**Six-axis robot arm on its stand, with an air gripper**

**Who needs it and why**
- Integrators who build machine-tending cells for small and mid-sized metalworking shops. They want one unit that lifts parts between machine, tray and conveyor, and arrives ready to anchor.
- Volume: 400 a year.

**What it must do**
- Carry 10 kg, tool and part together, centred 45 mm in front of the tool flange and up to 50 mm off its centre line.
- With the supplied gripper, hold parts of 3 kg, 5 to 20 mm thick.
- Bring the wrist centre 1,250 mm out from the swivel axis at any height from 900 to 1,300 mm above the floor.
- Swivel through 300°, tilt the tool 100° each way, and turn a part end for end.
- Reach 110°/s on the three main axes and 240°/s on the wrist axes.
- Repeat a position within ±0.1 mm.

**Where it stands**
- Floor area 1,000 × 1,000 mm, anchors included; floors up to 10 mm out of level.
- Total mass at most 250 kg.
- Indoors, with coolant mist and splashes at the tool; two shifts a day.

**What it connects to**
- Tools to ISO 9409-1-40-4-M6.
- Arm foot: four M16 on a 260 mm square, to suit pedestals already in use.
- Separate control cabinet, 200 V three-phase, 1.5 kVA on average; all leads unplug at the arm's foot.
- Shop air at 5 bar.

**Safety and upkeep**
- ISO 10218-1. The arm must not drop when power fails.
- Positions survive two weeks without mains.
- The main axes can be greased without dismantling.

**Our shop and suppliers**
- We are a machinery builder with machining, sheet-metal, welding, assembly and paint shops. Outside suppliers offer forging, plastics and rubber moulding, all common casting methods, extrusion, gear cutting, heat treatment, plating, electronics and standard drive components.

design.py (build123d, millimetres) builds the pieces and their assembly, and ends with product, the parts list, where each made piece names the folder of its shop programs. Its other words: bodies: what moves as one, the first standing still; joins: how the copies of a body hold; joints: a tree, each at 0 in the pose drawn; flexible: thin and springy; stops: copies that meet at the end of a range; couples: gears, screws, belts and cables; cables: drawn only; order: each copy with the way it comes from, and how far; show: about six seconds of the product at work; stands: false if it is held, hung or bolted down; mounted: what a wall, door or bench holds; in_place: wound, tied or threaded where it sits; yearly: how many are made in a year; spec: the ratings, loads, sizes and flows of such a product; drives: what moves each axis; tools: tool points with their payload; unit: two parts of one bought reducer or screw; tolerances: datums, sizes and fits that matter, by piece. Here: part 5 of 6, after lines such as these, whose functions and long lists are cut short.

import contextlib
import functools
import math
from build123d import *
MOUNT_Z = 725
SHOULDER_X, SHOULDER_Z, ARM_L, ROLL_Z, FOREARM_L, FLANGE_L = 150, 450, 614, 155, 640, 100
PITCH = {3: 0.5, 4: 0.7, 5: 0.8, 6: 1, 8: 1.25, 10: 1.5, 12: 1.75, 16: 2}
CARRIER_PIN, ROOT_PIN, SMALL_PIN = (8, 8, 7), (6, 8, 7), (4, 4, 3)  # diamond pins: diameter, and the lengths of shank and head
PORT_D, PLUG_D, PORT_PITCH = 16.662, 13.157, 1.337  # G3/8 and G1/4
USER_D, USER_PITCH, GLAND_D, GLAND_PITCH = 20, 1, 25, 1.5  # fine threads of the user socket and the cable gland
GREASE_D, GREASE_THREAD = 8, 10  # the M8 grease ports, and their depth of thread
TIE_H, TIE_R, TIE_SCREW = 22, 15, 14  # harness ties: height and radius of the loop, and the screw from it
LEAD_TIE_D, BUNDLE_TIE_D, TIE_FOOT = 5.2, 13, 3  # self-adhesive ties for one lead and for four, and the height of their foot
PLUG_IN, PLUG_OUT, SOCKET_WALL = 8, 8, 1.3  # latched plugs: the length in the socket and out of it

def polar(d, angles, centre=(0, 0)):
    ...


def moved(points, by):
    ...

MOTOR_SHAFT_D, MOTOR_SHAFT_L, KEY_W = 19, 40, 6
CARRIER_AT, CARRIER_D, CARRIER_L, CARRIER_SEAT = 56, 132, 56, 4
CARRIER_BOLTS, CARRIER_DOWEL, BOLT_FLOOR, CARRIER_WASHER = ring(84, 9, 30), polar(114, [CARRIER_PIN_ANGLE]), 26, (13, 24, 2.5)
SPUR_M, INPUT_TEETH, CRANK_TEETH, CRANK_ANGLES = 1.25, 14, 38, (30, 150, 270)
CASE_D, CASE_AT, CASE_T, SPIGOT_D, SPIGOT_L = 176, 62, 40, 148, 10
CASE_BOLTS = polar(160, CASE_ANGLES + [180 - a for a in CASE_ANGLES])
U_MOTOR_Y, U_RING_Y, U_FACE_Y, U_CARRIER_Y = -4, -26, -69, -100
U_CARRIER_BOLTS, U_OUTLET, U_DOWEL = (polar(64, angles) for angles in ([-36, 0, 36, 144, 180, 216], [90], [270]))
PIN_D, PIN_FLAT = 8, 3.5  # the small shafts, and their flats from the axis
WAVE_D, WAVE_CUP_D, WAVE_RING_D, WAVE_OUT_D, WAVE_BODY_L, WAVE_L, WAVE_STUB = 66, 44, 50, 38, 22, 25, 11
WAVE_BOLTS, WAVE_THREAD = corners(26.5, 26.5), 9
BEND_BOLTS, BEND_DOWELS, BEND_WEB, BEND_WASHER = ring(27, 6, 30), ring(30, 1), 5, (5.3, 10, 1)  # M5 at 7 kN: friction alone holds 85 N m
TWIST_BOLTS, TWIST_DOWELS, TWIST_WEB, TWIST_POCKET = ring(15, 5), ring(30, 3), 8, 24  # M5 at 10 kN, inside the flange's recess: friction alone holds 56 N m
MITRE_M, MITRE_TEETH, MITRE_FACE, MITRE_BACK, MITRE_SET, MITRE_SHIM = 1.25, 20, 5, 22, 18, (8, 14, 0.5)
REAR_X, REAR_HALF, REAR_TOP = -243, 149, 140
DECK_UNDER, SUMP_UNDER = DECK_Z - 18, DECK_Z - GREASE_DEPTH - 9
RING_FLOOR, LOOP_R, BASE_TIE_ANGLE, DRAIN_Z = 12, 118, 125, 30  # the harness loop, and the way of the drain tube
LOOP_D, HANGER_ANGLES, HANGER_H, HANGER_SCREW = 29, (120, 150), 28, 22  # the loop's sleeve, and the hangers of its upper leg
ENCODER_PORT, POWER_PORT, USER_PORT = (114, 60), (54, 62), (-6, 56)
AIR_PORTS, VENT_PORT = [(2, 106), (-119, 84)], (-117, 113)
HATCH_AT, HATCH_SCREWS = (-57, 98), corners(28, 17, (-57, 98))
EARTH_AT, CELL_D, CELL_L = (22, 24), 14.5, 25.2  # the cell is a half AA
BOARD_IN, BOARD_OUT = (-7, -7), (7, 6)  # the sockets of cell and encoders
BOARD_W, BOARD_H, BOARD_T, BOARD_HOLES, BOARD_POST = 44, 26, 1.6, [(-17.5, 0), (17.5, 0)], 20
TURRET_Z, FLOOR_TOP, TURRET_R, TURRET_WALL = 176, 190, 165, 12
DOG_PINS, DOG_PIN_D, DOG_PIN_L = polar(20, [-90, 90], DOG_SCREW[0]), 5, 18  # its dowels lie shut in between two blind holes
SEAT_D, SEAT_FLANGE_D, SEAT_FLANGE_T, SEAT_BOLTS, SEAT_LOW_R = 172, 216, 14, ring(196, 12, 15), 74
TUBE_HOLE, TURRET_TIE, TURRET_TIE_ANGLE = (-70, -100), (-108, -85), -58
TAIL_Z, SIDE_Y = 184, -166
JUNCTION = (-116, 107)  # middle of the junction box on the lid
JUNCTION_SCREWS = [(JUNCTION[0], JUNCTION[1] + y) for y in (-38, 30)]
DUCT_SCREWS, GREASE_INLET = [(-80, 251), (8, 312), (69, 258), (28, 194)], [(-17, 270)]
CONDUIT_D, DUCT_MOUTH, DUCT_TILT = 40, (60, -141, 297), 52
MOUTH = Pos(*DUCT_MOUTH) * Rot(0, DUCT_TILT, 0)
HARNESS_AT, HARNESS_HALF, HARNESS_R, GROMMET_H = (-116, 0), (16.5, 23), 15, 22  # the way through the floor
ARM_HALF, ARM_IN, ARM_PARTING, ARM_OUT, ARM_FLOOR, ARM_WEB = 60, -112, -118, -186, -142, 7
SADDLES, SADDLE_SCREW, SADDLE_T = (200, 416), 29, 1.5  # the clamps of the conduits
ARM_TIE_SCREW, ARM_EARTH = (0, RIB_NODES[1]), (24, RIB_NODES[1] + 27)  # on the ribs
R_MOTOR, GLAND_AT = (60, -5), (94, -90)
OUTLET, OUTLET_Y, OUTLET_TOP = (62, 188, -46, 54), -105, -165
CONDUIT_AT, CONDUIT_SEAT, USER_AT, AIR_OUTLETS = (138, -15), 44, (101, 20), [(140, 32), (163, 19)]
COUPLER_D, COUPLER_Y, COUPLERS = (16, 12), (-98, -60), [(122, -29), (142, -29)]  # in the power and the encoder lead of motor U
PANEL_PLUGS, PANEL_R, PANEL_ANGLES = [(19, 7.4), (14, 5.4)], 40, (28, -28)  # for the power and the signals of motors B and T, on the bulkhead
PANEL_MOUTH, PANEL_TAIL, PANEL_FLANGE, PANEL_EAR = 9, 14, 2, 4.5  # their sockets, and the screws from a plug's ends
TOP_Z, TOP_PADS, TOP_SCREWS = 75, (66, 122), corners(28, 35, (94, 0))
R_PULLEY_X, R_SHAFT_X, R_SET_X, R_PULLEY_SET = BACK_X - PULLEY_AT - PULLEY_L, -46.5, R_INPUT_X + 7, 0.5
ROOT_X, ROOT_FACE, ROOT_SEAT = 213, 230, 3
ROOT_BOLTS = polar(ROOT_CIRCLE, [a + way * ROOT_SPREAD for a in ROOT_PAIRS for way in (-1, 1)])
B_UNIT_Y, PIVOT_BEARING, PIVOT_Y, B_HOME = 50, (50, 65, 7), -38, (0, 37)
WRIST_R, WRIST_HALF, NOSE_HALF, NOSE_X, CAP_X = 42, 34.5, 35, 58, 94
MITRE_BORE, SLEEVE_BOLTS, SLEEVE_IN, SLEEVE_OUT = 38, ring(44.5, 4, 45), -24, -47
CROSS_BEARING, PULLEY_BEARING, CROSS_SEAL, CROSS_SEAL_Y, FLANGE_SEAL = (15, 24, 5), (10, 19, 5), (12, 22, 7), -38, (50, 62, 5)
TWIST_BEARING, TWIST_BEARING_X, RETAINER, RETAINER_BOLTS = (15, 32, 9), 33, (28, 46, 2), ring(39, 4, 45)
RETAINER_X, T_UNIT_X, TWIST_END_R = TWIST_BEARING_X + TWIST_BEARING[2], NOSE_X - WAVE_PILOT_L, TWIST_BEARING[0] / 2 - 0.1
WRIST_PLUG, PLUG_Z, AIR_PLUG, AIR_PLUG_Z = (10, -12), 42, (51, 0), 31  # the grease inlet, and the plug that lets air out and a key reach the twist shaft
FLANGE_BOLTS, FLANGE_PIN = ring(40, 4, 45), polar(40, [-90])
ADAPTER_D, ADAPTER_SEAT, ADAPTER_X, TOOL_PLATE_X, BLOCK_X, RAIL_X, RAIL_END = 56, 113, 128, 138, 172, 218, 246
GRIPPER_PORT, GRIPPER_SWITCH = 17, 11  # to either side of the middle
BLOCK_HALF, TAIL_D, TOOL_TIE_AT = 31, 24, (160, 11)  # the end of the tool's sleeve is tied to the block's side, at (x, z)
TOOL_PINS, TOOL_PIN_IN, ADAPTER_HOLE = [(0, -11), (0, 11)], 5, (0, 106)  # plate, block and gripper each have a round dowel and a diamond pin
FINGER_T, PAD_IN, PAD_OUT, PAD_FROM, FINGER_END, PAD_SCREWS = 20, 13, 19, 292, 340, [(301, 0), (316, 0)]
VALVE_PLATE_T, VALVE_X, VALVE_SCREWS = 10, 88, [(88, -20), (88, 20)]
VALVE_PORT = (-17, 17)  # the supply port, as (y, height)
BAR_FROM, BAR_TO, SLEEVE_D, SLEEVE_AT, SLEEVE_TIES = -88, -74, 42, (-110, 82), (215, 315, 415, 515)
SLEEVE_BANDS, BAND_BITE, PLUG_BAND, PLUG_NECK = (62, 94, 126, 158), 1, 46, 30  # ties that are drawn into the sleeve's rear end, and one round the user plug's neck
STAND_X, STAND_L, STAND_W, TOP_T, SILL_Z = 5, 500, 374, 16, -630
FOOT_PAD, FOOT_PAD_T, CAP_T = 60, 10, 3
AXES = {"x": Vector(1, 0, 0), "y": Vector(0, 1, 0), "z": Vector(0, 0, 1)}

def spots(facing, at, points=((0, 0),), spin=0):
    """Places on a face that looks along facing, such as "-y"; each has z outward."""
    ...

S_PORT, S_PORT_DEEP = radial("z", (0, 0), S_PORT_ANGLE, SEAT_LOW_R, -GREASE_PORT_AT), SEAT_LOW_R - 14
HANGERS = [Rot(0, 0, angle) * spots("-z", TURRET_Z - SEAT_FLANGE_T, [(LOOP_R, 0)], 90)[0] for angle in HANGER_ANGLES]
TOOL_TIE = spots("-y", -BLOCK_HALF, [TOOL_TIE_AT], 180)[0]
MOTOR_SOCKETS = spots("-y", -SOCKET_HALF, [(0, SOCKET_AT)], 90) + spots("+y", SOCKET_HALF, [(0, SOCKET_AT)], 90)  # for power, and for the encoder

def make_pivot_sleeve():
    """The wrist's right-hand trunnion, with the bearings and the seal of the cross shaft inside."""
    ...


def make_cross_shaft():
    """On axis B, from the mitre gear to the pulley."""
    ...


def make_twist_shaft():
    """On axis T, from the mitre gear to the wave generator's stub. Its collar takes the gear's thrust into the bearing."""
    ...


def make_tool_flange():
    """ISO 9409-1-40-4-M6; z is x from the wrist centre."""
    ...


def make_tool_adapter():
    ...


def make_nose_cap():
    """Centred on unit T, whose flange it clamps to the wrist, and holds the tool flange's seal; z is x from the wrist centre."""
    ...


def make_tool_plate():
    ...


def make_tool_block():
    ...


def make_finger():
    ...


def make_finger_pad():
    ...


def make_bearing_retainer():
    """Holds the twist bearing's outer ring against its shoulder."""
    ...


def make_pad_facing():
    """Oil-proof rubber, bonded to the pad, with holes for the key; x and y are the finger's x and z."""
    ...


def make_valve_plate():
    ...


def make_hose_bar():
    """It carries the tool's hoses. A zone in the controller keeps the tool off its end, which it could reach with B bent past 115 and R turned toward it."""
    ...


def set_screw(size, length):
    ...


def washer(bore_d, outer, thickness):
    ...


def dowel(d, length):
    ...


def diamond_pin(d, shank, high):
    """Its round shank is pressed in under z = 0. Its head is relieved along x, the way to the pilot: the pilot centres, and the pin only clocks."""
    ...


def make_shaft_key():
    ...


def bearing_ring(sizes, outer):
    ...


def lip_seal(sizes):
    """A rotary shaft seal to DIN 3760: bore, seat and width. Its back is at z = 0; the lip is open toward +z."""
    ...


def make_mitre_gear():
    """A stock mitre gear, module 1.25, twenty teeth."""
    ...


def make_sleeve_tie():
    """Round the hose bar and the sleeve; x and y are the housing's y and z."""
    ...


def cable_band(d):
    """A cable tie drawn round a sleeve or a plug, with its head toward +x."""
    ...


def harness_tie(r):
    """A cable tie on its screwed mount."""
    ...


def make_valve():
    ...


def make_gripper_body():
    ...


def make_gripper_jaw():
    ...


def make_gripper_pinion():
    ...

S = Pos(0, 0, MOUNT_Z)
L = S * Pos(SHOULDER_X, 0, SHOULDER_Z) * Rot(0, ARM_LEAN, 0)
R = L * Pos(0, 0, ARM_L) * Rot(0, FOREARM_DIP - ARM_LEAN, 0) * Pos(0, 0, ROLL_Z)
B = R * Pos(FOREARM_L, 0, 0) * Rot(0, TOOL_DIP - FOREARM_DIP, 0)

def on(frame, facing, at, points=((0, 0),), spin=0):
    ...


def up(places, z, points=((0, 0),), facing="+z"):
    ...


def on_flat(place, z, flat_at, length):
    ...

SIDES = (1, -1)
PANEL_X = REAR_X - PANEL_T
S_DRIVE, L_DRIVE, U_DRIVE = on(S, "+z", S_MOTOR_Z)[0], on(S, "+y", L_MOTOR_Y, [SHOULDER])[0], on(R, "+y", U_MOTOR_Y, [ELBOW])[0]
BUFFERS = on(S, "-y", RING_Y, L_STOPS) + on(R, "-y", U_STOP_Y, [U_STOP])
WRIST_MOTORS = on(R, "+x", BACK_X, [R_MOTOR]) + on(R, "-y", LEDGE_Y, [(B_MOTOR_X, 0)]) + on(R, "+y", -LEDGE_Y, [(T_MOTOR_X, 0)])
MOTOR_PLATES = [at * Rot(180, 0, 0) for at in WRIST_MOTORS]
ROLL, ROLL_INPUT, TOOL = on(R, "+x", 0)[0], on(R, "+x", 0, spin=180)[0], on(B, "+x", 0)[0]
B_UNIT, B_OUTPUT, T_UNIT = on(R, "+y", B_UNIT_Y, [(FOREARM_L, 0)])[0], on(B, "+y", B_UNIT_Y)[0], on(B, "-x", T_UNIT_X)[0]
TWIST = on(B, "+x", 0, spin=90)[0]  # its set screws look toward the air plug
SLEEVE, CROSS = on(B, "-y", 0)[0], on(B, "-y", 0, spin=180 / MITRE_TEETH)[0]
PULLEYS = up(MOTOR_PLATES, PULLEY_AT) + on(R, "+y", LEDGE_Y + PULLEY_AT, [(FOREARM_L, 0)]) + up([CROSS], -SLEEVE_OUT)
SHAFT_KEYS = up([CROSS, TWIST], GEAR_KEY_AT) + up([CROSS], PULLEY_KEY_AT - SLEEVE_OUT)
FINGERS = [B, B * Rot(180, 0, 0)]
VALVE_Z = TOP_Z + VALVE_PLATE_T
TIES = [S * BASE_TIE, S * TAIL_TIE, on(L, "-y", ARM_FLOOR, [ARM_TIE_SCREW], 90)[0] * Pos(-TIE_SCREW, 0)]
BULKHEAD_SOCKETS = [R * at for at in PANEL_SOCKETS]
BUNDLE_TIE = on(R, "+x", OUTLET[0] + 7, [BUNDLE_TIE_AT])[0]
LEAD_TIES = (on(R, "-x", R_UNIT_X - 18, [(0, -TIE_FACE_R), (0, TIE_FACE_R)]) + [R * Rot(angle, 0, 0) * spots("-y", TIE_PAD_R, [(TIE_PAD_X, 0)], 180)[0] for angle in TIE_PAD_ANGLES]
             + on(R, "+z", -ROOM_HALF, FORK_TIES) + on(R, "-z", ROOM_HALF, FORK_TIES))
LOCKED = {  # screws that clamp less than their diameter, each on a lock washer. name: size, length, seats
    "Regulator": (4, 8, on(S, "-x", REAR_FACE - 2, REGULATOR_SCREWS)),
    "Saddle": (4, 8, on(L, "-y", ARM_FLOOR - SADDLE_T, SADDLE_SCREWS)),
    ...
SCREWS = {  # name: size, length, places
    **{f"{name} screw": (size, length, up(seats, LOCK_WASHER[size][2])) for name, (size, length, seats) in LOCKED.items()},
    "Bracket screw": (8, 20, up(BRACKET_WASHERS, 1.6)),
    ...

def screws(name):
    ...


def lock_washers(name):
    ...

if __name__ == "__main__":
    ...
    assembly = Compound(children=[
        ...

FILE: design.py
        SLEEVE * make_pivot_sleeve(),  # Pivot sleeve-1
        SLEEVE * Pos(0, 0, -PIVOT_Y) * bearing_ring(PIVOT_BEARING, False),  # Pivot bearing inner-1
        SLEEVE * Pos(0, 0, -PIVOT_Y) * bearing_ring(PIVOT_BEARING, True),  # Pivot bearing outer-1
        CROSS * make_cross_shaft(),  # Cross shaft-1
        CROSS * Pos(0, 0, -SLEEVE_IN) * bearing_ring(CROSS_BEARING, False),  # Cross bearing inner-1
        CROSS * Pos(0, 0, -SLEEVE_IN) * bearing_ring(CROSS_BEARING, True),  # Cross bearing outer-1
        CROSS * Pos(0, 0, -SLEEVE_OUT - PULLEY_BEARING[2]) * bearing_ring(PULLEY_BEARING, False),  # Pulley bearing inner-1
        CROSS * Pos(0, 0, -SLEEVE_OUT - PULLEY_BEARING[2]) * bearing_ring(PULLEY_BEARING, True),  # Pulley bearing outer-1
        *[at * make_shaft_key() for at in SHAFT_KEYS],  # Shaft key
        on(CROSS, "-z", -CROSS_SEAL_Y)[0] * lip_seal(CROSS_SEAL),  # Cross seal-1
        *[at * make_mitre_gear() for at in (CROSS, TWIST)],  # Mitre gear
        *[at * washer(*MITRE_SHIM) for at in up([CROSS, TWIST], MITRE_BACK)],  # Mitre shim
        *[on_flat(at, MITRE_SET, PIN_FLAT, 5) * set_screw(3, 5) for at in (CROSS, TWIST)],  # Gear set screw
        on_flat(TWIST, AIR_PLUG[0], PIN_FLAT, 4) * set_screw(3, 4),  # Stub set screw-1
        TWIST * make_twist_shaft(),  # Twist shaft-1
        TOOL * Pos(0, 0, TWIST_BEARING_X) * bearing_ring(TWIST_BEARING, False),  # Twist bearing inner-1
        TOOL * Pos(0, 0, TWIST_BEARING_X) * bearing_ring(TWIST_BEARING, True),  # Twist bearing outer-1
        TOOL * Pos(0, 0, RETAINER_X) * make_bearing_retainer(),  # Bearing retainer-1
        TOOL * make_nose_cap(),  # Nose cap-1
        on(B, "-x", CAP_X - 1)[0] * lip_seal(FLANGE_SEAL),  # Flange seal-1
        TOOL * make_tool_flange(),  # Tool flange-1
        on(B, "+x", FLANGE_L - 6, FLANGE_PIN)[0] * dowel(6, 12),  # Flange dowel-1
        up([B_OUTPUT], -WAVE_L, BEND_DOWELS)[0] * diamond_pin(*SMALL_PIN),  # Bend dowel-1
        *[on(T_UNIT, "+z", -WAVE_L, [(u, v)], math.degrees(math.atan2(v, u)))[0] * diamond_pin(*SMALL_PIN) for u, v in TWIST_DOWELS],  # Twist dowel
        up([TOOL], ADAPTER_X - TOOL_PIN_IN, TOOL_PINS)[0] * dowel(4, TOOL_PLATE_X - ADAPTER_X + 2 * TOOL_PIN_IN),  # Tool plate dowel-1
        up([TOOL], BLOCK_X - TOOL_PIN_IN, TOOL_PINS)[0] * dowel(4, 2 * TOOL_PIN_IN),  # Gripper dowel-1
        *[on(TOOL, facing, x, TOOL_PINS, 90)[1] * diamond_pin(*SMALL_PIN) for facing, x in (("-z", ADAPTER_X), ("+z", TOOL_PLATE_X), ("+z", BLOCK_X))],  # Tool locating pin
        TOOL * make_tool_adapter(),  # Tool adapter-1
        TOOL * make_tool_plate(),  # Tool plate-1
        TOOL * make_tool_block(),  # Tool block-1
        B * TOOL_TIE * harness_tie(TAIL_D / 2),  # Tool tie-1
        TOOL * make_gripper_body(),  # Gripper body-1
        *[TOOL * Rot(0, 0, turn) * make_gripper_jaw() for turn in (0, 180)],  # Gripper jaw
        TOOL * make_gripper_pinion(),  # Gripper pinion-1
        *[at * make_finger() for at in FINGERS],  # Finger
        *[at * make_finger_pad() for at in FINGERS],  # Finger pad
        *[on(at, "-y", PAD_IN)[0] * make_pad_facing() for at in FINGERS],  # Pad facing
        R * Pos(0, 0, TOP_Z) * make_valve_plate(),  # Valve plate-1
        R * Pos(VALVE_X, 0, VALVE_Z) * make_valve(),  # Solenoid valve-1
        R * Pos(0, 0, VALVE_Z) * make_hose_bar(),  # Hose bar-1
        *[on(R, "+x", x)[0] * make_sleeve_tie() for x in SLEEVE_TIES],  # Sleeve tie
        *[on(R, "+x", x, [SLEEVE_AT], 150)[0] * cable_band(SLEEVE_D - 2 * BAND_BITE) for x in SLEEVE_BANDS],  # Sleeve band
        *lock_washers("Regulator"),  # Regulator lock washer
        *lock_washers("Saddle"),  # Saddle lock washer
        *lock_washers("Lid"),  # Lid lock washer
        *lock_washers("Junction"),  # Junction lock washer
        *lock_washers("Side cover"),  # Side cover lock washer
        *lock_washers("Fold"),  # Fold lock washer
        *lock_washers("Arm cover"),  # Arm cover lock washer
        *lock_washers("Tool plate"),  # Tool plate lock washer
        *screws("Bracket screw"),  # Bracket screw
        *screws("Regulator screw"),  # Regulator screw
        *screws("Foot screw"),  # Foot screw
        *screws("Base plug"),  # Base plug
        *screws("Swivel case screw"),  # Swivel case screw
        *screws("Panel screw"),  # Panel screw
        *screws("Connector screw"),  # Connector screw
        *screws("Socket screw"),  # Socket screw
        *screws("Hatch screw"),  # Hatch screw
        *screws("Board screw"),  # Board screw
        *screws("Earth screw"),  # Earth screw
        *screws("Bonding screw"),  # Bonding screw
        *screws("Tie screw"),  # Tie screw
        *screws("Hanger screw"),  # Hanger screw
        *screws("Coupler screw"),  # Coupler screw
        *screws("Saddle screw"),  # Saddle screw
        *screws("Carrier screw"),  # Carrier screw
        *screws("Motor base screw"),  # Motor base screw
        *screws("Dog screw"),  # Dog screw
        *screws("Tail plug"),  # Tail plug
        *screws("Motor screw"),  # Motor screw
        *screws("Input gear screw"),  # Input gear screw
        *screws("Elbow gear screw"),  # Elbow gear screw
        *screws("Lid screw"),  # Lid screw
        *screws("Junction screw"),  # Junction screw
        *screws("Side cover screw"),  # Side cover screw
        *screws("Fold screw"),  # Fold screw
        *screws("Stop pad screw"),  # Stop pad screw
        *screws("Eye plug"),  # Eye plug
        *screws("Hub screw"),  # Hub screw
        *screws("Head screw"),  # Head screw
        *screws("Head plug"),  # Head plug
        *screws("Arm cover screw"),  # Arm cover screw
        *screws("Grease plug"),  # Grease plug
        *screws("Elbow case screw"),  # Elbow case screw
        *screws("Roll unit screw"),  # Roll unit screw
        *screws("Rear cover screw"),  # Rear cover screw
        *screws("Outlet screw"),  # Outlet screw
        *screws("Wrist motor screw"),  # Wrist motor screw
        *screws("Motor plate screw"),  # Motor plate screw
        *screws("Root screw"),  # Root screw
        *screws("Bend unit screw"),  # Bend unit screw
        *screws("Fork cover screw"),  # Fork cover screw
        *screws("Bend output screw"),  # Bend output screw
        *screws("Sleeve screw"),  # Sleeve screw
        *screws("Retainer screw"),  # Retainer screw
        *screws("Nose cap screw"),  # Nose cap screw
        *screws("Flange screw"),  # Flange screw
        *screws("Adapter screw"),  # Adapter screw
        *screws("Tool plate screw"),  # Tool plate screw
        *screws("Tool block screw"),  # Tool block screw
        *screws("Gripper screw"),  # Gripper screw
        *screws("Finger screw"),  # Finger screw
        *screws("Pad screw"),  # Pad screw
        *screws("Valve plate screw"),  # Valve plate screw
        *screws("Valve screw"),  # Valve screw
        *screws("Hose bar screw"),  # Hose bar screw
    ])


# ---- The product
BLUE, STAND_BLUE, STEEL, BLACK = "#1a66d6 paint", "#175cb5 paint", "zinc steel", "black paint"
A356, S235, DC01, AL6061, C45 = "aluminium A356", "mild steel S235", "steel DC01", "aluminium 6061-T6", "steel C45"
MAIN_MOTOR = "AC servo motor 200 V 0.45 kW, 2.86 N m, 8.9 peak, to 4000 rpm, with 24 V brake and absolute encoder"
SHOULDER_MOTOR = "AC servo motor 200 V 0.85 kW, 5.39 N m, 13.8 peak, to 4000 rpm, with 24 V brake and absolute encoder"
WRIST_MOTOR = "AC servo motor 200 V 100 W, 0.318 N m, 0.95 peak, to 6000 rpm, with 24 V brake, absolute encoder, keyed shaft, and two unlike latched 6-pole crimp plugs"
# The reducers are stock gear sets, which their maker supplies in housings to this arm's mounting sizes, with their own bearings and lip seals.
MAIN_REDUCER = "two-stage cycloidal reducer 600 N m, ratio 160, with angular-contact main bearings and input gear"
ELBOW_REDUCER = "two-stage cycloidal reducer 245 N m, ratio 140, with angular-contact main bearings and input gear"
ROLL_REDUCER = "hollow strain wave reducer size 25, ratio 50, with crossed-roller bearing, greased and sealed"
WRIST_REDUCER = "strain wave reducer size 17, ratio 80, with crossed-roller bearing and keyed input shaft, greased and sealed"
BEND_REDUCER = WRIST_REDUCER.replace("ratio 80", "ratio 100")
POWER_COUPLER = "keyed and latched flange socket with its crimp plug, 12 poles at 3 pitch, 250 V 5 A"
SIGNAL_COUPLER = "keyed and latched flange socket with its crimp plug, 14 poles in two rows at 2 pitch, 50 V 2 A, with a side socket for a spare cell"  # six cores and a screen for each of encoders B and T
GRIPPER = "rack and pinion parallel gripper cylinder, double-acting air, bore 32, stroke 20, with push-in fittings and two 24 V reed switches"
PAINTED_SCREWS = ("Lid screw", "Side cover screw", "Fold screw", "Stop pad screw", "Hub screw", "Head screw", "Arm cover screw", "Grease plug", "Elbow case screw", "Rear cover screw", "Outlet screw", "Root screw", "Fork cover screw", "Nose cap screw", "Dog screw", "Base plug", "Tail plug", "Head plug")


def made(material, finish, *names):
    return {name: {"folder": name.lower().replace(" ", "_"), "material": material, "finish": finish} for name in names}


def bought(name, finish, material, grams, threads=()):
    return {"bought": name, "finish": finish, "material": material, "grams": grams, **({"threads": list(threads)} if threads else {})}


def threads(places, d, depth, pitch=0, male=False):
    return [{"male": male, "d": d, "pitch": pitch or PITCH[d], "from": list(at.position), "to": list((at * Pos(0, 0, -depth)).position)} for at in places]


def copies(name, first=1, last=0):
    return [f"{name}-{k}" for k in range(first, (last or len(SCREWS[name][2])) + 1)]


def one(*names, copy=1):
    return [f"{name}-{copy}" for name in names]


def all_of(*names):
    return [copy for name in names for copy in copies(name)]


def locks_of(*names):
    return [copy for name in names for copy in copies(f"{name} lock washer", 1, len(LOCKED[name][2]))]


def locating_pin(size, grams):
    return bought("hardened and ground diamond dowel pin {0:g}, with a round p6 shank {1:g} long and a relieved head {2:g} long".format(*size), "steel", "steel", grams)


def where(frame, x=0, y=0, z=0):
    return list((frame * Pos(x, y, z)).position)


def toward(frame, facing="+z"):
    way = AXES[facing[1]] * (1 if facing[0] == "+" else -1)
    return list((frame * Pos(way)).position - frame.position)


def put(names, frame=S, facing="+z", travel=60):
    return {"put": [names] if isinstance(names, str) else names, "from": toward(frame, facing), "travel": travel}


def screw_in(name, first=1, last=0):
    size, length, places = SCREWS[name]
    return put(copies(name, first, last), places[first - 1], "+z", length + 2)


def lock_in(name):
    return [put(locks_of(name), LOCKED[name][2][0], "+z", 5), screw_in(f"{name} screw")]


def led_in(names, frame, *moves):
    """For what comes in from the side before it goes down: the moves in the frame, from its place outward."""
    return {"put": names, "path": [list((frame * Pos(*move)).position - frame.position) for move in moves]}


def group(name, first, *steps):
    return {"group": name, "steps": [{"put": [first] if isinstance(first, str) else first}, *steps]}


def hinge(name, parent, child, frame, facing="+z", limits=None, at=(0, 0, 0), **more):
    return {"name": name, "type": "hinge", "on": parent, "moves": child, "at": where(frame, *at), "axis": toward(frame, facing), **({"range": limits} if limits else {}), **more}


def motor(kind, copy):
    plugs = one("Wrist motor plug", "Encoder plug", copy=copy) if kind == "Wrist" else []
    return one(*(f"{kind} motor {part}" for part in ("stator", "rotor", "brake", "encoder")), copy=copy) + plugs


def fixed(kind, copy):
    return [name for name in motor(kind, copy) if "rotor" not in name]


def pulley(copy):
    return one("Pulley", "Pulley rim", "Pulley set screw", copy=copy)


def main_drive(name, kind, copy, frame, gear, screw, number):
    """The motor takes its input gear on the bench, and goes in as one."""
    return [group(name, motor(kind, copy), put(gear, frame, "-z", 45), put(screw, frame, "-z", 100)), put("@" + name, frame, "+z", 130), screw_in("Motor screw", 4 * number - 3, 4 * number)]


def main_reducer(name, copy, frame, travel):
    first, last = len(CARRIER_BOLTS) * (copy - 1) + 1, len(CARRIER_BOLTS) * copy
    return [group(name, one("Main reducer case", "Main reducer carrier", copy=copy) + copies("Crank gear", 3 * copy - 2, 3 * copy), put(f"Face O-ring-{copy}", frame, "+z", 10)), put("@" + name, frame, "-z", travel),
            put(copies("Carrier washer", first, last), frame, "+z", 30), screw_in("Carrier screw", first, last)]


def main_train(axis, ratio, copy, output):
    """From the axis through the cycloid stage to a crank, from that to the motor's pinion, and from the pinion to the two other cranks."""
    first, pinion, spur_ratio = 3 * copy - 2, f"Main input gear-{copy}", -INPUT_TEETH / CRANK_TEETH
    return [{"follows": f"crank {first}", "drive": axis, "ratio": ratio * spur_ratio, "between": [f"Crank gear-{first}", output], "unit": True},
            {"follows": f"{axis} rotor", "drive": f"crank {first}", "ratio": 1 / spur_ratio, "between": [pinion, f"Crank gear-{first}"], "unit": True},
            *[{"follows": f"crank {k}", "drive": f"{axis} rotor", "ratio": spur_ratio, "between": [f"Crank gear-{k}", pinion], "unit": True} for k in (first + 1, first + 2)]]


def buffer_on(copy):
    name, frame = f"buffer {copy}", BUFFERS[copy - 1]
    return [group(name, f"Stop sleeve-{copy}", put(f"Stop pad-{copy}", frame, "+z", 22)), put("@" + name, frame, "+z", 20), screw_in("Stop pad screw", copy, copy)]


def bearing(name, copy=1):
    return one(f"{name} bearing inner", f"{name} bearing outer", copy=copy)


def tie_on(copy):
    return [put(f"Harness tie-{copy}", TIES[copy - 1], "+z", 170), screw_in("Tie screw", copy, copy)]


def pulley_on(copy):
    name, frame = f"pulley {copy}", PULLEYS[copy - 1]
    return [group(name, f"Pulley-{copy}", put(f"Pulley rim-{copy}", frame, "+z", 5)), put("@" + name, frame, "+z", 20), put(f"Pulley set screw-{copy}", frame, "+x", 12)]


def wrist_drive(copy):
    name, frame = f"wrist motor {copy}", MOTOR_PLATES[copy - 1]
    return [group(name, motor("Wrist", copy), put(f"Motor plate-{copy}", frame, "+z", 25), screw_in("Wrist motor screw", 4 * copy - 3, 4 * copy), *pulley_on(copy)),
            put("@" + name, frame, "+z", 110), screw_in("Motor plate screw", 4 * copy - 3, 4 * copy)]


def leg(body, frame, *points):
    return [(body, Vector(*where(frame, *p))) for p in points]


def headings(marks):
    steps = [b[1] - a[1] for a, b in zip(marks, marks[1:])]
    inner = [(a.normalized() * b.length + b.normalized() * a.length).normalized() for a, b in zip(steps, steps[1:])]
    ends = [step.normalized() * 2 * step.normalized().dot(way) - way for step, way in ((steps[0], inner[0]), (steps[-1], inner[-1]))]
    return [ends[0], *inner, ends[1]]


def laid(marks, u, v):
    """One strand of a bundle, at (u, v) in its section."""
    side, strand = Vector(0, 0, 1), []
    for (body, p), way in zip(marks, headings(marks)):
        side = (side - way * side.dot(way)).normalized()
        strand.append((body, p + side * u + way.cross(side) * v))
    return strand


def cable(d, finish, marks):
    return {"d": d, "finish": finish, "through": [[body, list(p), list(way)] for (body, p), way in zip(marks, headings(marks))]}


# Electrics. The amplifiers, the brake outputs and the stop circuit are in the controller's cabinet; the cables end at the connector plate.
# So is the breaker; each amplifier trips on overcurrent before its cable's limit.
#   rail                    source                              load                        cable
#   200 V three-phase       one amplifier for each axis         motor S, 3.8 A, 11 A peak   power connector, 7 mm, 4 x 1.25 + 2 x 0.5 mm2
#                                                               motor L, 6.9 A, 16 A peak   power connector, 7 mm, 4 x 1.25 + 2 x 0.5 mm2
#                                                               motor U, 3.8 A, 11 A peak   power connector, 7 mm, 4 x 1.25 + 2 x 0.5 mm2
#                                                               R, B, T, 0.9 A, 2.8 A peak  power connector, 5 mm each, 6 x 0.3 mm2
#   24 V, 2 A               brake outputs behind the contactors brakes S, L, U 0.4 A each,  a pair in each motor's cable
#                           that the stop button opens          R, B, T 0.25 A each
#   5 V, 1.2 A              servo board, serial inputs          six encoders, 0.2 A each    encoder connector, 4 mm each, three screened pairs
#   3.6 V, under 1 mA       cell, through a diode and 100 ohm   the encoders' turn counts   2.5 mm leads, then a pair in each encoder's cable
#   24 V, 1 A               user outputs and inputs             the valve's two solenoids,  user socket, 6 mm, 16 cores and earth,
#                                                               the gripper's two switches  then 3 mm each from the plug on the elbow
#   earth                   power connector's earth pin         plate and base, lower arm   3 mm, 1.5 mm2, each to a screw of its own, on bare metal
#                                                               turret, elbow, forearm      the earth core of each motor's cable
#   air, 5 bar              filter-regulator                    valve and gripper           two 6 mm hoses, of which one is spare, and 4 mm from the valve
# In the base it lies in a braided sleeve, which bends with its leads. At the far end of L's range the lower conduit bends to about 65, and its thickest lead to seven diameters.
# The leads of motors B and T are parted at the bulkhead, so that belt R comes off over two plugs; their far ends are plugged in place, and tied.
# Motor R is plugged in before it goes into its seat; then its leads are drawn round the barrel's wall and tied, which takes up their slack.
RUBBER, CONDUIT, HOSE, EARTH = "black rubber", "black plastic", "white plastic", "#8fbf26 plastic"
CHANNEL_Y, BOARD_X = ARM_FLOOR - TIE_H, PANEL_X + BOARD_POST + BOARD_T + 5
LOOP_TOP = TURRET_Z - SEAT_FLANGE_T - HANGER_H
SWIVEL_LOOP = (leg("base", S, *[(*polar(2 * LOOP_R, [a])[0], z) for a, z in ((BASE_TIE_ANGLE, RING_FLOOR + TIE_H), (95, 32), (62, 28), (31, 29), (13, 44), (6, 81))])
               + leg("turret", S, *[(*polar(2 * LOOP_R, [a])[0], z) for a, z in ((13, 118), (31, 133), (62, 133), (95, LOOP_TOP))])
               + [mark for at in HANGERS for mark in leg("turret", S * at, (5, 0, HANGER_H), (-5, 0, HANGER_H))] + leg("turret", S, (-115, 24, 142), (-117, 3, 168), (HARNESS_AT[0], -5, 200)))
DUCT_RUN = leg("turret", S, (-119, -32, 224), (*TURRET_TIE, FLOOR_TOP + 1 + TIE_H), (-65, -126, 218), (-10, -130, 240), (28, -135, 272))
LOWER_CONDUIT = leg("turret", S * MOUTH, (0, 0, -14), (0, 0, 14)) + leg("turret", S, (120, -172, 365), (140, -193, 455)) + leg("lower arm", L, (12, -184, 92), (1, CHANNEL_Y - 1, 160), (0, CHANNEL_Y, SADDLES[0] - 12), (0, CHANNEL_Y, SADDLES[0] + 12))
UPPER_CONDUIT = (leg("lower arm", L, (0, CHANNEL_Y, SADDLES[1] - 12), (0, CHANNEL_Y, SADDLES[1] + 12), (-8, -191, 493), (0, -283, 545))
                 + leg("elbow", R, (73, -331, -115), (112, -319, -38), (128, -291, -19), (CONDUIT_AT[0], -180, CONDUIT_AT[1]), (CONDUIT_AT[0], -160, CONDUIT_AT[1])))
TO_ARM = SWIVEL_LOOP + DUCT_RUN + LOWER_CONDUIT + leg("lower arm", L, (0, CHANNEL_Y, 245))
TRUNK = TO_ARM + leg("lower arm", L, (0, CHANNEL_Y, 360)) + UPPER_CONDUIT + leg("elbow", R, (CONDUIT_AT[0], -128, CONDUIT_AT[1]))
BARREL_RUN = leg("elbow", R, (122, -110, -12), (90, -98, -8)) + leg("elbow", BUNDLE_TIE, *[(x, 0, TIE_FOOT + BUNDLE_TIE_D / 2) for x in (-4, 4)]) + leg("elbow", R, (68, -46, -6), (42, -38, -3))
ROLL_RUN = leg("elbow", R, (-54, 0, 0), (-30, 0, 0), (-10, 0, 0)) + leg("forearm", R, (210, 0, 0), (240, 0, 0), (290, 0, 0))
SLEEVE_RUN = (leg("elbow", R, *[(x, *SLEEVE_AT) for x in (34, *SLEEVE_BANDS, 350, 500, 548)]) + leg("forearm", S, (331, -112, 675))
              + leg("wrist", S, (332, -173, 527), (350, -215, 444), (374, -184, 378)))
SLEEVE_TAIL = leg("flange", B, (246, -112, 65), (222, -73, 31), (192, -57, 15)) + leg("flange", B * TOOL_TIE, *[(x, 0, TIE_H) for x in (-4, 10)])
USER_RUN = leg("elbow", R, (USER_AT[0], OUTLET_TOP - 76, USER_AT[1]), (101, -254, 20), (104, -276, 29), (111, -285, 49), (118, -276, 69), (121, -254, 78), (118, -200, 84), (104, -140, 104), (92, -105, 112))


def from_panel(port, u, v, *points):
    """From a pin of a connector to the swivel's loop."""
    return leg("base", S, (PANEL_X + 14, port[0] + u, port[1] + v), (PANEL_X + 26, port[0] + u, port[1] + v), *[(x, y + u, z + v) for x, y, z in points])


def power(k):
    return from_panel(POWER_PORT, 8 * (k % 2) - 4, 8 * (k // 2) - 16, (-170, 60, 54), (-112, 68, 42))


def signal(k):
    return from_panel(ENCODER_PORT, 6 * (k % 2) - 3, 6 * (k // 2) - 6, (-185, 102, 56), (-145, 82, 32), (-108, 76, 28))


def to_bulkhead(k, side, u, v):
    """From the trunk, along the barrel's wall, to a socket on the bulkhead."""
    return laid(BARREL_RUN, u, v) + leg("elbow", BULKHEAD_SOCKETS[k], *[(3 * side, 0, -PANEL_TAIL - z) for z in (16, 0)])


def wrist_leg(k, side, u, v, *points):
    """From that socket's plug, through the guard tube, into the forearm."""
    end = PANEL_MOUTH + PLUG_OUT
    bow = [(3 * side, y, z) for y, z in polar(PANEL_R - 2, (0, 45, 90, 135), (1 - PANEL_R / 2, end + 3))]
    return leg("elbow", BULKHEAD_SOCKETS[k], (3 * side, 0, end), *bow) + laid(ROLL_RUN, u, v) + leg("forearm", R, *points)


def tied(body, k, way=1):
    """Through one of the lead ties."""
    return leg(body, LEAD_TIES[k], *[(way * x, 0, TIE_FOOT + LEAD_TIE_D / 2) for x in (-4, 4)])


def port_hose(k, y):
    """From the valve, through the sleeve, to a port of the gripper."""
    top = VALVE_Z + 32
    return (leg("elbow", R, (VALVE_X, 10 * k, top), (VALVE_X - 4, 10 * k - 5, top + 11), (62, 4 * k - 42, top + 3), (24, -68, 110), (6, -86, 98 + 3 * k), (14, -106, 84 + 3 * k)) + laid(SLEEVE_RUN + SLEEVE_TAIL, 3 * k, 0)
            + leg("flange", B, (134, -53, 15 + 3 * k), (128, -47, 33 + 3 * k), (148, -33, 47 + 2 * k), (184, y - 10, 52), (RAIL_X - 13, y - 2, 42), (RAIL_X - 9, y, 25)))


def switch_lead(k):
    """From the user plug, through the sleeve and a turn of slack, to a switch on the gripper."""
    return (laid(USER_RUN, 1.6 * k, -1.6) + leg("elbow", R, (50, -92, 108 + 2 * k), (20, -84, 102), (6, -96, 89), (15, -109, 79 + 2 * k)) + laid(SLEEVE_RUN + SLEEVE_TAIL, 2 * k, 5)
            + leg("flange", B, (122, -57, 10 + 2 * k), (112, -50, 28 + 2 * k), (134, -37, 40 + 2 * k), (164, GRIPPER_SWITCH * k - 8, 36), (180, GRIPPER_SWITCH * k - 1, 28), (RAIL_X - 26, GRIPPER_SWITCH * k, 20)))


def coupled(k, *points):
    """From the trunk to a coupler in the outlet box."""
    return leg("elbow", R, *points, (COUPLERS[k][0], COUPLER_Y[0] - 5, COUPLERS[k][1]), (COUPLERS[k][0], COUPLER_Y[0], COUPLERS[k][1]))


def pigtail(k, *points):
    """From that coupler, through the split gland, to motor U."""
    return leg("elbow", R, (COUPLERS[k][0], COUPLER_Y[1], COUPLERS[k][1]), (COUPLERS[k][0], COUPLER_Y[1] + 5, COUPLERS[k][1]), *points)

def plugged(body, motor, k, angle, bend=16):
    """The end of a lead: from the side at an angle about z, round a quarter turn, into the power plug or the encoder plug of a wrist motor."""
    end = (R.inverse() * WRIST_MOTORS[motor] * MOTOR_SOCKETS[k] * Pos(0, 0, PLUG_OUT)).position
    return leg(body, R * Pos(end) * Rot(0, 0, angle), *[(bend - u, 0, math.copysign(v, end.Z)) for u, v in polar(2 * bend, (90, 60, 30, 0))])


U_GLAND = (GLAND_AT[0], -9, GLAND_AT[1])
CABLES = [
    cable(7, RUBBER, power(0) + laid(SWIVEL_LOOP, -8, -3.5) + leg("turret", S, (-102, 4, 234), (-72, 52, 246), (-40, 71, 238), (-15, 73, 236))),  # motor and brake S
    cable(4, RUBBER, signal(0) + laid(SWIVEL_LOOP, 7.5, -6.5) + leg("turret", S, (-108, -8, 230), (-84, 22, 260), (-62, 70, 305), (-30, 104, 338), (-4, 96, 342), (0, 72, 341))),  # encoder S
    cable(7, RUBBER, power(1) + laid(SWIVEL_LOOP, -8, 3.5) + leg("turret", S, (-106, 12, 230), (-72, 76, 236), (0, 106, 250), (58, 66, 296), (54, 54, 356), (52, 105, 378), (58, 142, 412), (72, 130, 447), (78, 98, 450))),  # motor and brake L
    cable(4, RUBBER, signal(1) + laid(SWIVEL_LOOP, 10, 2.5) + leg("turret", S, (-116, 4, 234), (-78, 84, 240), (0, 116, 252), (70, 70, 296), (65, 52, 356), (56, 130, 362), (54, 196, 378), (56, 204, 428), (66, 192, 449), (78, 187, 450))),  # encoder L
    cable(7, RUBBER, power(2) + laid(TRUNK[:-1], 2, -8.5) + coupled(0, (128, -132, -24))),  # motor and brake U
    cable(7, RUBBER, pigtail(0, (112, -36, -44), (94, -32, -74), (U_GLAND[0] - 2.5, -9, U_GLAND[2]), (91, 14, -90), (100, 52, -130), (88, 56, -200), (45, 44, -228), (15, 42, -227))),
    cable(4, RUBBER, signal(2) + laid(TRUNK[:-1], -2, -4.5) + coupled(1, (140, -132, -23))),  # encoder U
    cable(4, RUBBER, pigtail(1, (130, -36, -44), (103, -32, -74), (U_GLAND[0] + 3.7, -9, U_GLAND[2]), (97, 14, -89), (104, 80, -130), (88, 135, -205), (34, 147, -252), (4, 147, -246), (0, 147, -227))),
    cable(5, RUBBER, power(3) + laid(TRUNK, 0, 3.5) + leg("elbow", R, (143, -84, -12), (153, -48, -30), (156, -24, -47)) + tied("elbow", 0) + leg("elbow", R, (148, 22, -49), (122, 34, -42))
          + tied("elbow", 2) + leg("elbow", R, (77, 32, -41), (64, 32.5, -38.5)) + plugged("elbow", 0, 0, -82)),  # motor and brake R
    cable(4, RUBBER, signal(3) + laid(TRUNK, 5.5, 3) + leg("elbow", R, (148, -86, -6), (154, -50, 26), (156, -24, 47)) + tied("elbow", 1) + leg("elbow", R, (148, 22, 48), (122, 34, 42))
          + tied("elbow", 3) + leg("elbow", R, (72, 30, 35)) + plugged("elbow", 0, 1, -82)),  # encoder R
    cable(5, RUBBER, power(4) + laid(TRUNK, -4, -9) + to_bulkhead(0, 1, -2.7, -2.7)),  # motor and brake B
    cable(5, RUBBER, wrist_leg(0, 1, -2.7, 0, (338, -2, -12), (380, -2, -35), (414, -12, -35.5)) + tied("forearm", 4) + plugged("forearm", 1, 0, 145)),
    cable(4, RUBBER, signal(4) + laid(TRUNK, 8, 6.5) + to_bulkhead(1, 1, 2.5, -2.5)),  # encoder B
    cable(4, RUBBER, wrist_leg(1, 1, 0, 3.9, (338, -6, 12), (380, -4, 35), (414, -12, 35.5)) + tied("forearm", 6) + plugged("forearm", 1, 1, 145)),
    cable(5, RUBBER, power(5) + laid(TRUNK, 8, -2) + to_bulkhead(0, -1, -2.7, 2.7)),  # motor and brake T
    cable(5, RUBBER, wrist_leg(0, -1, 2.7, 0, (334, 8, 10), (356, 24, 28)) + tied("forearm", 7) + plugged("forearm", 2, 0, 215)),
    cable(4, RUBBER, signal(5) + laid(TRUNK, -3, 0) + to_bulkhead(1, -1, 2.5, 2.5)),  # encoder T
    cable(4, RUBBER, wrist_leg(1, -1, 0, -3.9, (334, 9, -9), (356, 24, -28)) + tied("forearm", 5) + plugged("forearm", 2, 1, 215)),
    cable(6, RUBBER, from_panel(USER_PORT, -2, 0, (-165, 18, 46), (-114, 60, 36)) + laid(TRUNK, -3, 8.5) + leg("elbow", R, (132, -92, -10), (116, -78, 6), (102, -98, 20), (USER_AT[0], -135, USER_AT[1]), (USER_AT[0], OUTLET_TOP + 7, USER_AT[1]))),
    cable(6, HOSE, leg("base", S, *[(PANEL_X + x, *AIR_PORTS[1]) for x in (7, 26)], (-186, -92, 76), (-160, -20, 52), (-116, 56, 44)) + laid(TRUNK, 3, 8.5)
          + leg("elbow", R, (138, -90, -14), (139, -70, 8), (140, -92, 31), (AIR_OUTLETS[0][0], -135, AIR_OUTLETS[0][1]), (AIR_OUTLETS[0][0], OUTLET_TOP + 7, AIR_OUTLETS[0][1]))),
    cable(6, HOSE, leg("base", S, *[(PANEL_X + x, *AIR_PORTS[0]) for x in (7, 26)], (-170, 30, 80), (-114, 68, 52)) + laid(TRUNK, 2.5, -1.5)
          + leg("elbow", R, (138, -100, -20), (146, -76, -2), (154, -98, 19), (161, -135, AIR_OUTLETS[1][1]), (AIR_OUTLETS[1][0], OUTLET_TOP + 7, AIR_OUTLETS[1][1]))),
    cable(2.5, "red plastic", leg("base", S, (PANEL_X + 11, HATCH_AT[0] - 10, HATCH_AT[1] - CELL_D / 2), (-232, -68, 83), (-220, -67, 79), (-209, -65, 83), (-210, -64, 90), (BOARD_X, *moved([BOARD_IN], HATCH_AT)[0]))),  # cell to board
    cable(2.5, "red plastic", leg("base", S, (BOARD_X, *moved([BOARD_OUT], HATCH_AT)[0]), (-208, -48, 105), (-198, -28, 112), (-200, 30, 118), (-208, 96, 92), (-220, 112, 78), (PANEL_X + 14, ENCODER_PORT[0], 76))),  # board to encoder connector
    cable(3, EARTH, from_panel(POWER_PORT, 0, -26) + leg("base", S, (-212, 60, 28), (-224, 62, 20), (-237, 52, 22), (REAR_X + 3, EARTH_AT[0] + 16, EARTH_AT[1]))),
    cable(3, EARTH, from_panel(POWER_PORT, 0, 24, (-170, 60, 54), (-112, 68, 34)) + laid(TO_ARM, -8.3, 9) + leg("lower arm", L, (16, ARM_FLOOR - 9, 280), (ARM_EARTH[0], ARM_FLOOR - 3.5, 310), (ARM_EARTH[0], ARM_FLOOR - 3, ARM_EARTH[1] - 16))),
    cable(6, HOSE, leg("turret", S, (GREASE_INLET[0][0], SIDE_Y + 12, GREASE_INLET[0][1]), (-20, -132, 269), (-38, -110, 260), (-64, -100, 230), (*TUBE_HOLE, 196), (*TUBE_HOLE, 172), (-84, -88, 151), (-92, -64, 145))
          + leg("turret", S_DRIVE * S_PORT, (0, 0, 10))),  # grease to reducer S
    cable(6, HOSE, leg("base", S, (0, 0, SUMP_UNDER - 20), (-6, 0, 19), (-26, 0, 12), (-62, 0, 24), (-88, 0, DRAIN_Z), (-104, 0, DRAIN_Z), (-140, -26, 32), (-176, -84, 54), (-198, -110, 98), (PANEL_X + 28, *VENT_PORT), (PANEL_X + 7, *VENT_PORT))),  # and from it
    cable(LOOP_D, CONDUIT, SWIVEL_LOOP),
    cable(CONDUIT_D, CONDUIT, LOWER_CONDUIT),
    cable(CONDUIT_D, CONDUIT, UPPER_CONDUIT),
    cable(SLEEVE_D, CONDUIT, SLEEVE_RUN),
    cable(TAIL_D, CONDUIT, SLEEVE_RUN[-2:] + SLEEVE_TAIL),
    cable(9, RUBBER, USER_RUN),  # the jacket of the four leads from the user plug
    cable(3, RUBBER, laid(USER_RUN, -1.6, 1.6) + leg("elbow", R, (VALVE_X + 1, -74, VALVE_Z + 20), (VALVE_X, -50, VALVE_Z + 17))),  # to the solenoids
    cable(3, RUBBER, laid(USER_RUN, 1.6, 1.6) + leg("elbow", R, (74, -62, 106), (70, 0, 102), (68, 60, 102), (78, 71, 102), (VALVE_X, 61, 102), (VALVE_X, 50, VALVE_Z + 17))),
    cable(6, RUBBER, leg("elbow", R, (AIR_OUTLETS[0][0], OUTLET_TOP - 20, AIR_OUTLETS[0][1]), (141, -210, 37), (149, -222, 58), (150, -196, 78), (146, -125, 108), (144, -56, 110), (130, -23, 104), (VALVE_X + 19, VALVE_PORT[0], VALVE_Z + VALVE_PORT[1]))),  # air to the valve
    *[cable(4, RUBBER, port_hose(k, GRIPPER_PORT * k)) for k in SIDES],
    *[cable(3, "light grey plastic", switch_lead(k)) for k in SIDES],
    cable(8, RUBBER, leg("base", S, (-273, -145, -54), (-278, -152, -84), (-318, -164, -135), (-324, -158, -200), (-308, -140, -244))),  # the regulator's supply hose, which ends at the shop's air coupling
    cable(6, RUBBER, leg("base", S, (-273, -65, -54), (-272, -60, -72), (-268, -42, -79), (-262, -28, -56), (-262, -44, 0), (-276, -78, 50), (-300, -104, 74), (-296, -117, 83), (PANEL_X - 30, *AIR_PORTS[1]))),  # regulator to inlet
]

SHAFT_END = threads(spots("-z", -MOTOR_SHAFT_L), 6, 20)
PORT = threads(spots("+z", 0), PORT_D, 7, PORT_PITCH, True)
OUTLET_THREADS = PORT + threads(spots("+z", 20), PLUG_D, 9, PORT_PITCH)

product = {
    "name": "Motoman six-axis robot arm on its stand",
    "yearly": 400,
    "pieces": {
        **made(S235, STAND_BLUE, "Sill", "Runner", "Sill cap", "Leg", "Side rail", "Front rail", "Rear rail", "Top plate", "Guard rail", "Anchor bracket", "Anchor sole", "Nut bar"),
        "Foot pad": {**made(S235, STAND_BLUE, "Foot pad")["Foot pad"], "threads": threads(spots("+z", FOOT_PAD_T), 16, FOOT_PAD_T)},
        **made("cast iron", BLUE, "Base"),
        **made(A356, BLUE, "Turret", "Lower arm", "Elbow housing", "Rear cover", "Outlet cover", "Forearm", "Fork cover", "Wrist body"),  # heat-treated to T6 by the foundry
        **made(DC01, BLUE, "Turret lid", "Side cover", "Arm cover"),
        **made(DC01, BLACK, "Battery cover", "Blank cover"),
        **made(S235, STEEL, "Connector plate", "Motor plate", "Bearing retainer"),
        **made(AL6061, BLUE, "Nose cap"),
        **made(AL6061, "aluminium", "Motor base", "Pulley", "Pulley rim", "Roll pulley", "Tool adapter", "Finger", "Valve plate", "Hose bar"),
        **made(AL6061, "#d2a24c anodised aluminium", "Tool block"),
        **made(S235, BLUE, "Swivel stop"),
        **made(C45, BLUE, "Swivel dog"),
        **made(C45, "blackened steel", "Roll shaft", "Pivot sleeve", "Cross shaft", "Twist shaft", "Tool flange", "Tool plate", "Stop sleeve"),
        **made("stainless steel 304", "stainless steel", "Guard tube"),
        **made("brass C360", "brass", "Finger pad"),
        **made("rubber NBR", "#c8922f rubber", "Pad facing"),
        **made("FR4", "green", "Battery board"),
        "Tread plate": bought("steel chequer plate 3 mm, cut to 450 x 185", STAND_BLUE, S235, 2000),
        "Levelling foot": bought("levelling foot M16, 60 base", STEEL, "steel", 400, threads(spots("+z", MOUNT_Z + SILL_Z + FOOT_PAD_T + 26), 16, 100, male=True)),
        "Lock nut": {"bought": "ISO4032 M16"},
        "Cover nut": {"bought": "ISO4032 M6"},
        "Bracket washer": {"bought": "ISO7089 M8"},
        "Foot washer": {"bought": "ISO7089 M16"},
        "Carrier washer": {"bought": "ISO7089 M12"},  # of 300 HV
        "Bend washer": {"bought": "ISO7089 M5"},  # of 300 HV
        "Root washer": {"bought": "ISO7089 M6", "finish": BLUE},  # of 300 HV
        **{f"{name} lock washer": bought(f"serrated lock washer DIN 9250 S {size}", BLUE if f"{name} screw" in PAINTED_SCREWS else STEEL, "spring steel", {4: 0.09, 5: 0.2}[size]) for name, (size, _, _) in LOCKED.items()},
        "Shaft key": bought("parallel key DIN 6885 A 2 x 2 x 8", "steel", C45, 0.24),
        "Mitre shim": bought("shim ring DIN 988 8 x 14, 0.3 to 0.7, picked to give the mitre gears 0.05 of backlash", "steel", "steel", 0.4),
        "Cable duct": bought("self-adhesive slotted PVC cable duct 40 x 40", "light grey plastic", "PVC", 130),
        "Air regulator": bought("air filter-regulator 1/4, 10 bar, with gauge, bracket and elbows", "#deded8 paint", "aluminium", 260),
        "Encoder connector": bought("rectangular modular bulkhead connector, two screws 70 apart, four inserts of 10 pins, 50 V 5 A", "light grey paint", "aluminium", 90),
        "Power connector": bought("rectangular modular bulkhead connector, two screws 86 apart, six inserts of 6 pins and earth, 250 V 16 A", "light grey paint", "aluminium", 120),
        "User socket": bought("round flange socket, 17 pins, 24 V", "black plastic", "aluminium", 30),
        "User plug": bought("round socket with its plug, 17 pins, 24 V, M20 x 1", "black plastic", "PA6", 70, threads(spots("+z", 0), USER_D, 7, USER_PITCH, True)),
        "Conduit grommet": bought("grommet and grip for 40 mm corrugated conduit", "black rubber", "rubber NBR", 9),
        "Cable gland": bought("split cable gland M25 x 1.5 with a slit two-hole insert", "black plastic", "PA6", 16, threads(spots("+z", 0), GLAND_D, 6, GLAND_PITCH, True)),
        "Lead coupler": bought("keyed round in-line plug and socket with bayonet lock, 16 across, 7 poles, 250 V 12 A, in a self-adhesive clip", "black plastic", "PA6", 12),
        "Encoder coupler": bought("keyed round in-line plug and socket with bayonet lock, 12 across, 6 poles and screen, 50 V 2 A, in a self-adhesive clip", "light grey plastic", "PA6", 6),
        "Wrist power socket": bought(POWER_COUPLER, "black plastic", "PA6", 4.5),
        "Wrist power plug": bought(POWER_COUPLER, "black plastic", "PA6", 3),
        "Wrist signal socket": bought(SIGNAL_COUPLER, "white plastic", "PA6", 3),
        "Wrist signal plug": bought(SIGNAL_COUPLER, "white plastic", "PA6", 1.8),
        "Root grip": bought("slit rubber cable grip for a 28 mm hole", "black rubber", "rubber NBR", 6),
        "Conduit saddle": bought("ribbed saddle clamp for 40 mm corrugated conduit", STEEL, "steel", 21),
        "Edge trim": bought("push-on rubber edge trim for 2 mm sheet, 75 long", "black rubber", "rubber NBR", 1.5),
        "Sleeve tie": bought("cable tie 4.8 wide", "black plastic", "PA6", 1.2),
        "Sleeve band": bought("cable tie 4.8 wide, closed to 40", "white plastic", "PA6", 1.2),
        "Plug band": bought("cable tie 4.8 wide, closed to 30", "white plastic", "PA6", 0.9),
        "Fitting plug": bought("screw plug G1/4 with sealing ring", STEEL, "steel", 12, threads(spots("+z", 0), PLUG_D, 8, PORT_PITCH, True)),
        "Air inlet": bought("bulkhead air fitting G3/8, 30 long", "brass", "brass", 45, PORT),
        "Drain fitting": bought("tube fitting G3/8, 20 long", STEEL, "steel", 30, OUTLET_THREADS),
        "Grease inlet": bought("bulkhead grease nipple M6 with cap and tube stub", BLUE, "steel", 6, threads(spots("+z", 0), 6, 14, male=True)),
        "Grease fitting": bought("tube fitting M8 for 6 mm tube", "brass", "brass", 8, threads(spots("+z", 0), GREASE_D, 7, male=True)),
        "Port plug": {"bought": "ISO4026 M8x6", "finish": BLUE},
        "Conduit sleeve": bought("grip sleeve for 40 mm corrugated conduit", "black rubber", "rubber NBR", 6),
        "Harness grommet": bought("self-adhesive rubber grommet strip 22 x 1.5, 130 long", "black rubber", "rubber NBR", 5),
        "Edge bush": bought("slit push-in edge bush for a 15 mm bore", "white plastic", "PA6", 0.4),
        "Harness tie": bought("cable tie on a screwed mount", "black plastic", "PA6", 3),
        "Tool tie": bought("cable tie on a screwed mount, closed to 24", "white plastic", "PA6", 3),
        "Loop hanger": bought("stand-off cable clamp for 29 mm", "black plastic", "PA6", 5),
        "Lead tie": bought("cable tie 2.5 wide on a self-adhesive mount, closed to 5", "white plastic", "PA6", 0.3),
        "Bundle tie": bought("cable tie 2.5 wide on a self-adhesive mount, closed to 13", "white plastic", "PA6", 0.4),
        "Drum liner": {**bought("self-adhesive nylon wear strip 1 x 152, cut to 860 and notched", "white plastic", "PA6", 130), "flexible": True},
        "Earth lug": bought("ring terminal M4 for 1.5 mm2, with toothed washer", "tin", "copper", 2),
        "Air outlet": bought("bulkhead air fitting G3/8, 20 long", "brass", "brass", 30, OUTLET_THREADS),
        "Board post": bought("hexagon spacer M3 x 20, tapped through", "brass", "brass", 3, threads(spots("+z", BOARD_POST), 3, BOARD_POST)),
        "Cell clip": bought("self-adhesive clip for 14.5 mm", "black plastic", "PA6", 1.5),
        "Encoder cell": bought("lithium thionyl chloride primary cell ER14250, 3.6 V 1.2 Ah, with leads and keyed plug", "#5b2a86 plastic", "steel", 10),
        "Junction box": bought("die-cast junction box 110 x 40 x 40 with a 25 entry", BLUE, "aluminium", 150, threads(spots("-z", 0, moved(JUNCTION_SCREWS, (-JUNCTION[0], -JUNCTION[1]))), 4, 5)),
        "Blind plug": bought("push-in blind plug for a 25 hole", "black rubber", "rubber NBR", 8),
        "Lifting label": bought("self-adhesive aluminium label 80 x 70 x 0.5, printed with the three hooking points and the length of each sling leg", "aluminium", "aluminium", 7.5),
        "Stop pad": bought("polyurethane bush 20 x 28 x 20, 92 Shore A", BLUE, "TPU", 7),
        "Main reducer case": bought(MAIN_REDUCER, BLUE, "steel", 3900, threads(spots("-z", -CASE_AT - CASE_T, CASE_BOLTS), 6, 18)),
        "Main reducer carrier": bought(MAIN_REDUCER, "steel", "steel", 4750, threads(spots("+z", -CARRIER_AT, CARRIER_BOLTS), 12, 22)),
        "Crank gear": bought(MAIN_REDUCER, "steel", "steel", 150),
        "Main input gear": bought(MAIN_REDUCER, "steel", "steel", 240),
        "Elbow reducer case": bought(ELBOW_REDUCER, BLUE, "steel", 1900),
        "Elbow reducer carrier": bought(ELBOW_REDUCER, "steel", "steel", 2800, threads(spots("-z", U_CARRIER_Y - U_MOTOR_Y, U_CARRIER_BOLTS), 10, 17)),
        "Elbow input gear": bought(ELBOW_REDUCER, "steel", "steel", 180),
        "Roll reducer case": bought(ROLL_REDUCER, "steel", "steel", 900),
        "Roll reducer output": bought(ROLL_REDUCER, "steel", "steel", 1100, threads(spots("+z", ROOT_X + ROOT_SEAT, ROOT_BOLTS), 6, 16)),
        "Roll wave generator": bought(ROLL_REDUCER, "steel", "steel", 220, threads(spots("+x", 18, [(0, R_SET_X)]), 4, 5.5)),
        **{f"{name} {part}": bought(unit, "steel", "steel", grams, tapped_holes) for name, unit, bolts in (("Bend", BEND_REDUCER, BEND_BOLTS), ("Wrist", WRIST_REDUCER, TWIST_BOLTS))
           for part, grams, tapped_holes in (("reducer case", 390, ()), ("reducer output", 150, threads(spots("-z", -WAVE_L, bolts), 5, WAVE_THREAD)), ("wave generator", 90, ()))},
        "Main motor stator": bought(MAIN_MOTOR, BLACK, "steel", 3300),
        "Main motor rotor": bought(MAIN_MOTOR, "steel", "steel", 1400, SHAFT_END),
        "Main motor brake": bought(MAIN_MOTOR, BLACK, "steel", 2200),
        "Main motor encoder": bought(MAIN_MOTOR, BLACK, "aluminium", 250),
        "Shoulder motor stator": bought(SHOULDER_MOTOR, BLACK, "steel", 4600),
        "Shoulder motor rotor": bought(SHOULDER_MOTOR, "steel", "steel", 2000, SHAFT_END),
        "Shoulder motor brake": bought(SHOULDER_MOTOR, BLACK, "steel", 2200),
        "Shoulder motor encoder": bought(SHOULDER_MOTOR, BLACK, "aluminium", 250),
        "Wrist motor stator": bought(WRIST_MOTOR, BLACK, "steel", 450),
        "Wrist motor rotor": bought(WRIST_MOTOR, "steel", "steel", 170),
        "Wrist motor brake": bought(WRIST_MOTOR, BLACK, "steel", 240),
        "Wrist motor encoder": bought(WRIST_MOTOR, BLACK, "aluminium", 50),
        "Wrist motor plug": bought(WRIST_MOTOR, "black plastic", "PA6", 1.5),
        "Encoder plug": bought(WRIST_MOTOR, "white plastic", "PA6", 1.1),
        "Main O-ring": {"bought": "ORING 145x2", "material": "rubber NBR"},
        "Face O-ring": {"bought": "ORING 55x2", "material": "rubber NBR"},
        "Elbow O-ring": {"bought": "ORING 115x2", "material": "rubber NBR"},
        "Outlet O-ring": {"bought": "ORING 20x2", "material": "rubber NBR"},
        "Input seal": bought("rotary shaft seal 30 x 47 x 7", "black rubber", "rubber NBR", 14),
        "Roll seal": bought("rotary shaft seal 100 x 120 x 8", "black rubber", "rubber NBR", 50),
        "Flange seal": bought("rotary shaft seal 50 x 62 x 5", "black rubber", "rubber NBR", 10),
        "Cross seal": bought("rotary shaft seal 12 x 22 x 7", "black rubber", "rubber NBR", 3),
        "Carrier dowel": locating_pin(CARRIER_PIN, 5),
        **{name: locating_pin(SMALL_PIN, 0.6) for name in ("Bend dowel", "Twist dowel", "Tool locating pin")},
        "Dog dowel": bought(f"hardened dowel pin ISO 8734 {DOG_PIN_D} m6 x {DOG_PIN_L}", "steel", "steel", 2.8),
        "Root dowel": locating_pin(ROOT_PIN, 2.8),
        "Tool plate dowel": {"bought": "ISO2338 4x20"},
        "Gripper dowel": {"bought": "ISO2338 4x10"},
        "Flange dowel": {"bought": "ISO2338 6x12"},
        "Roll belt": bought("toothed belt, pitch 4.5, 6 wide, 58 teeth", "black rubber", "rubber CR", 5),
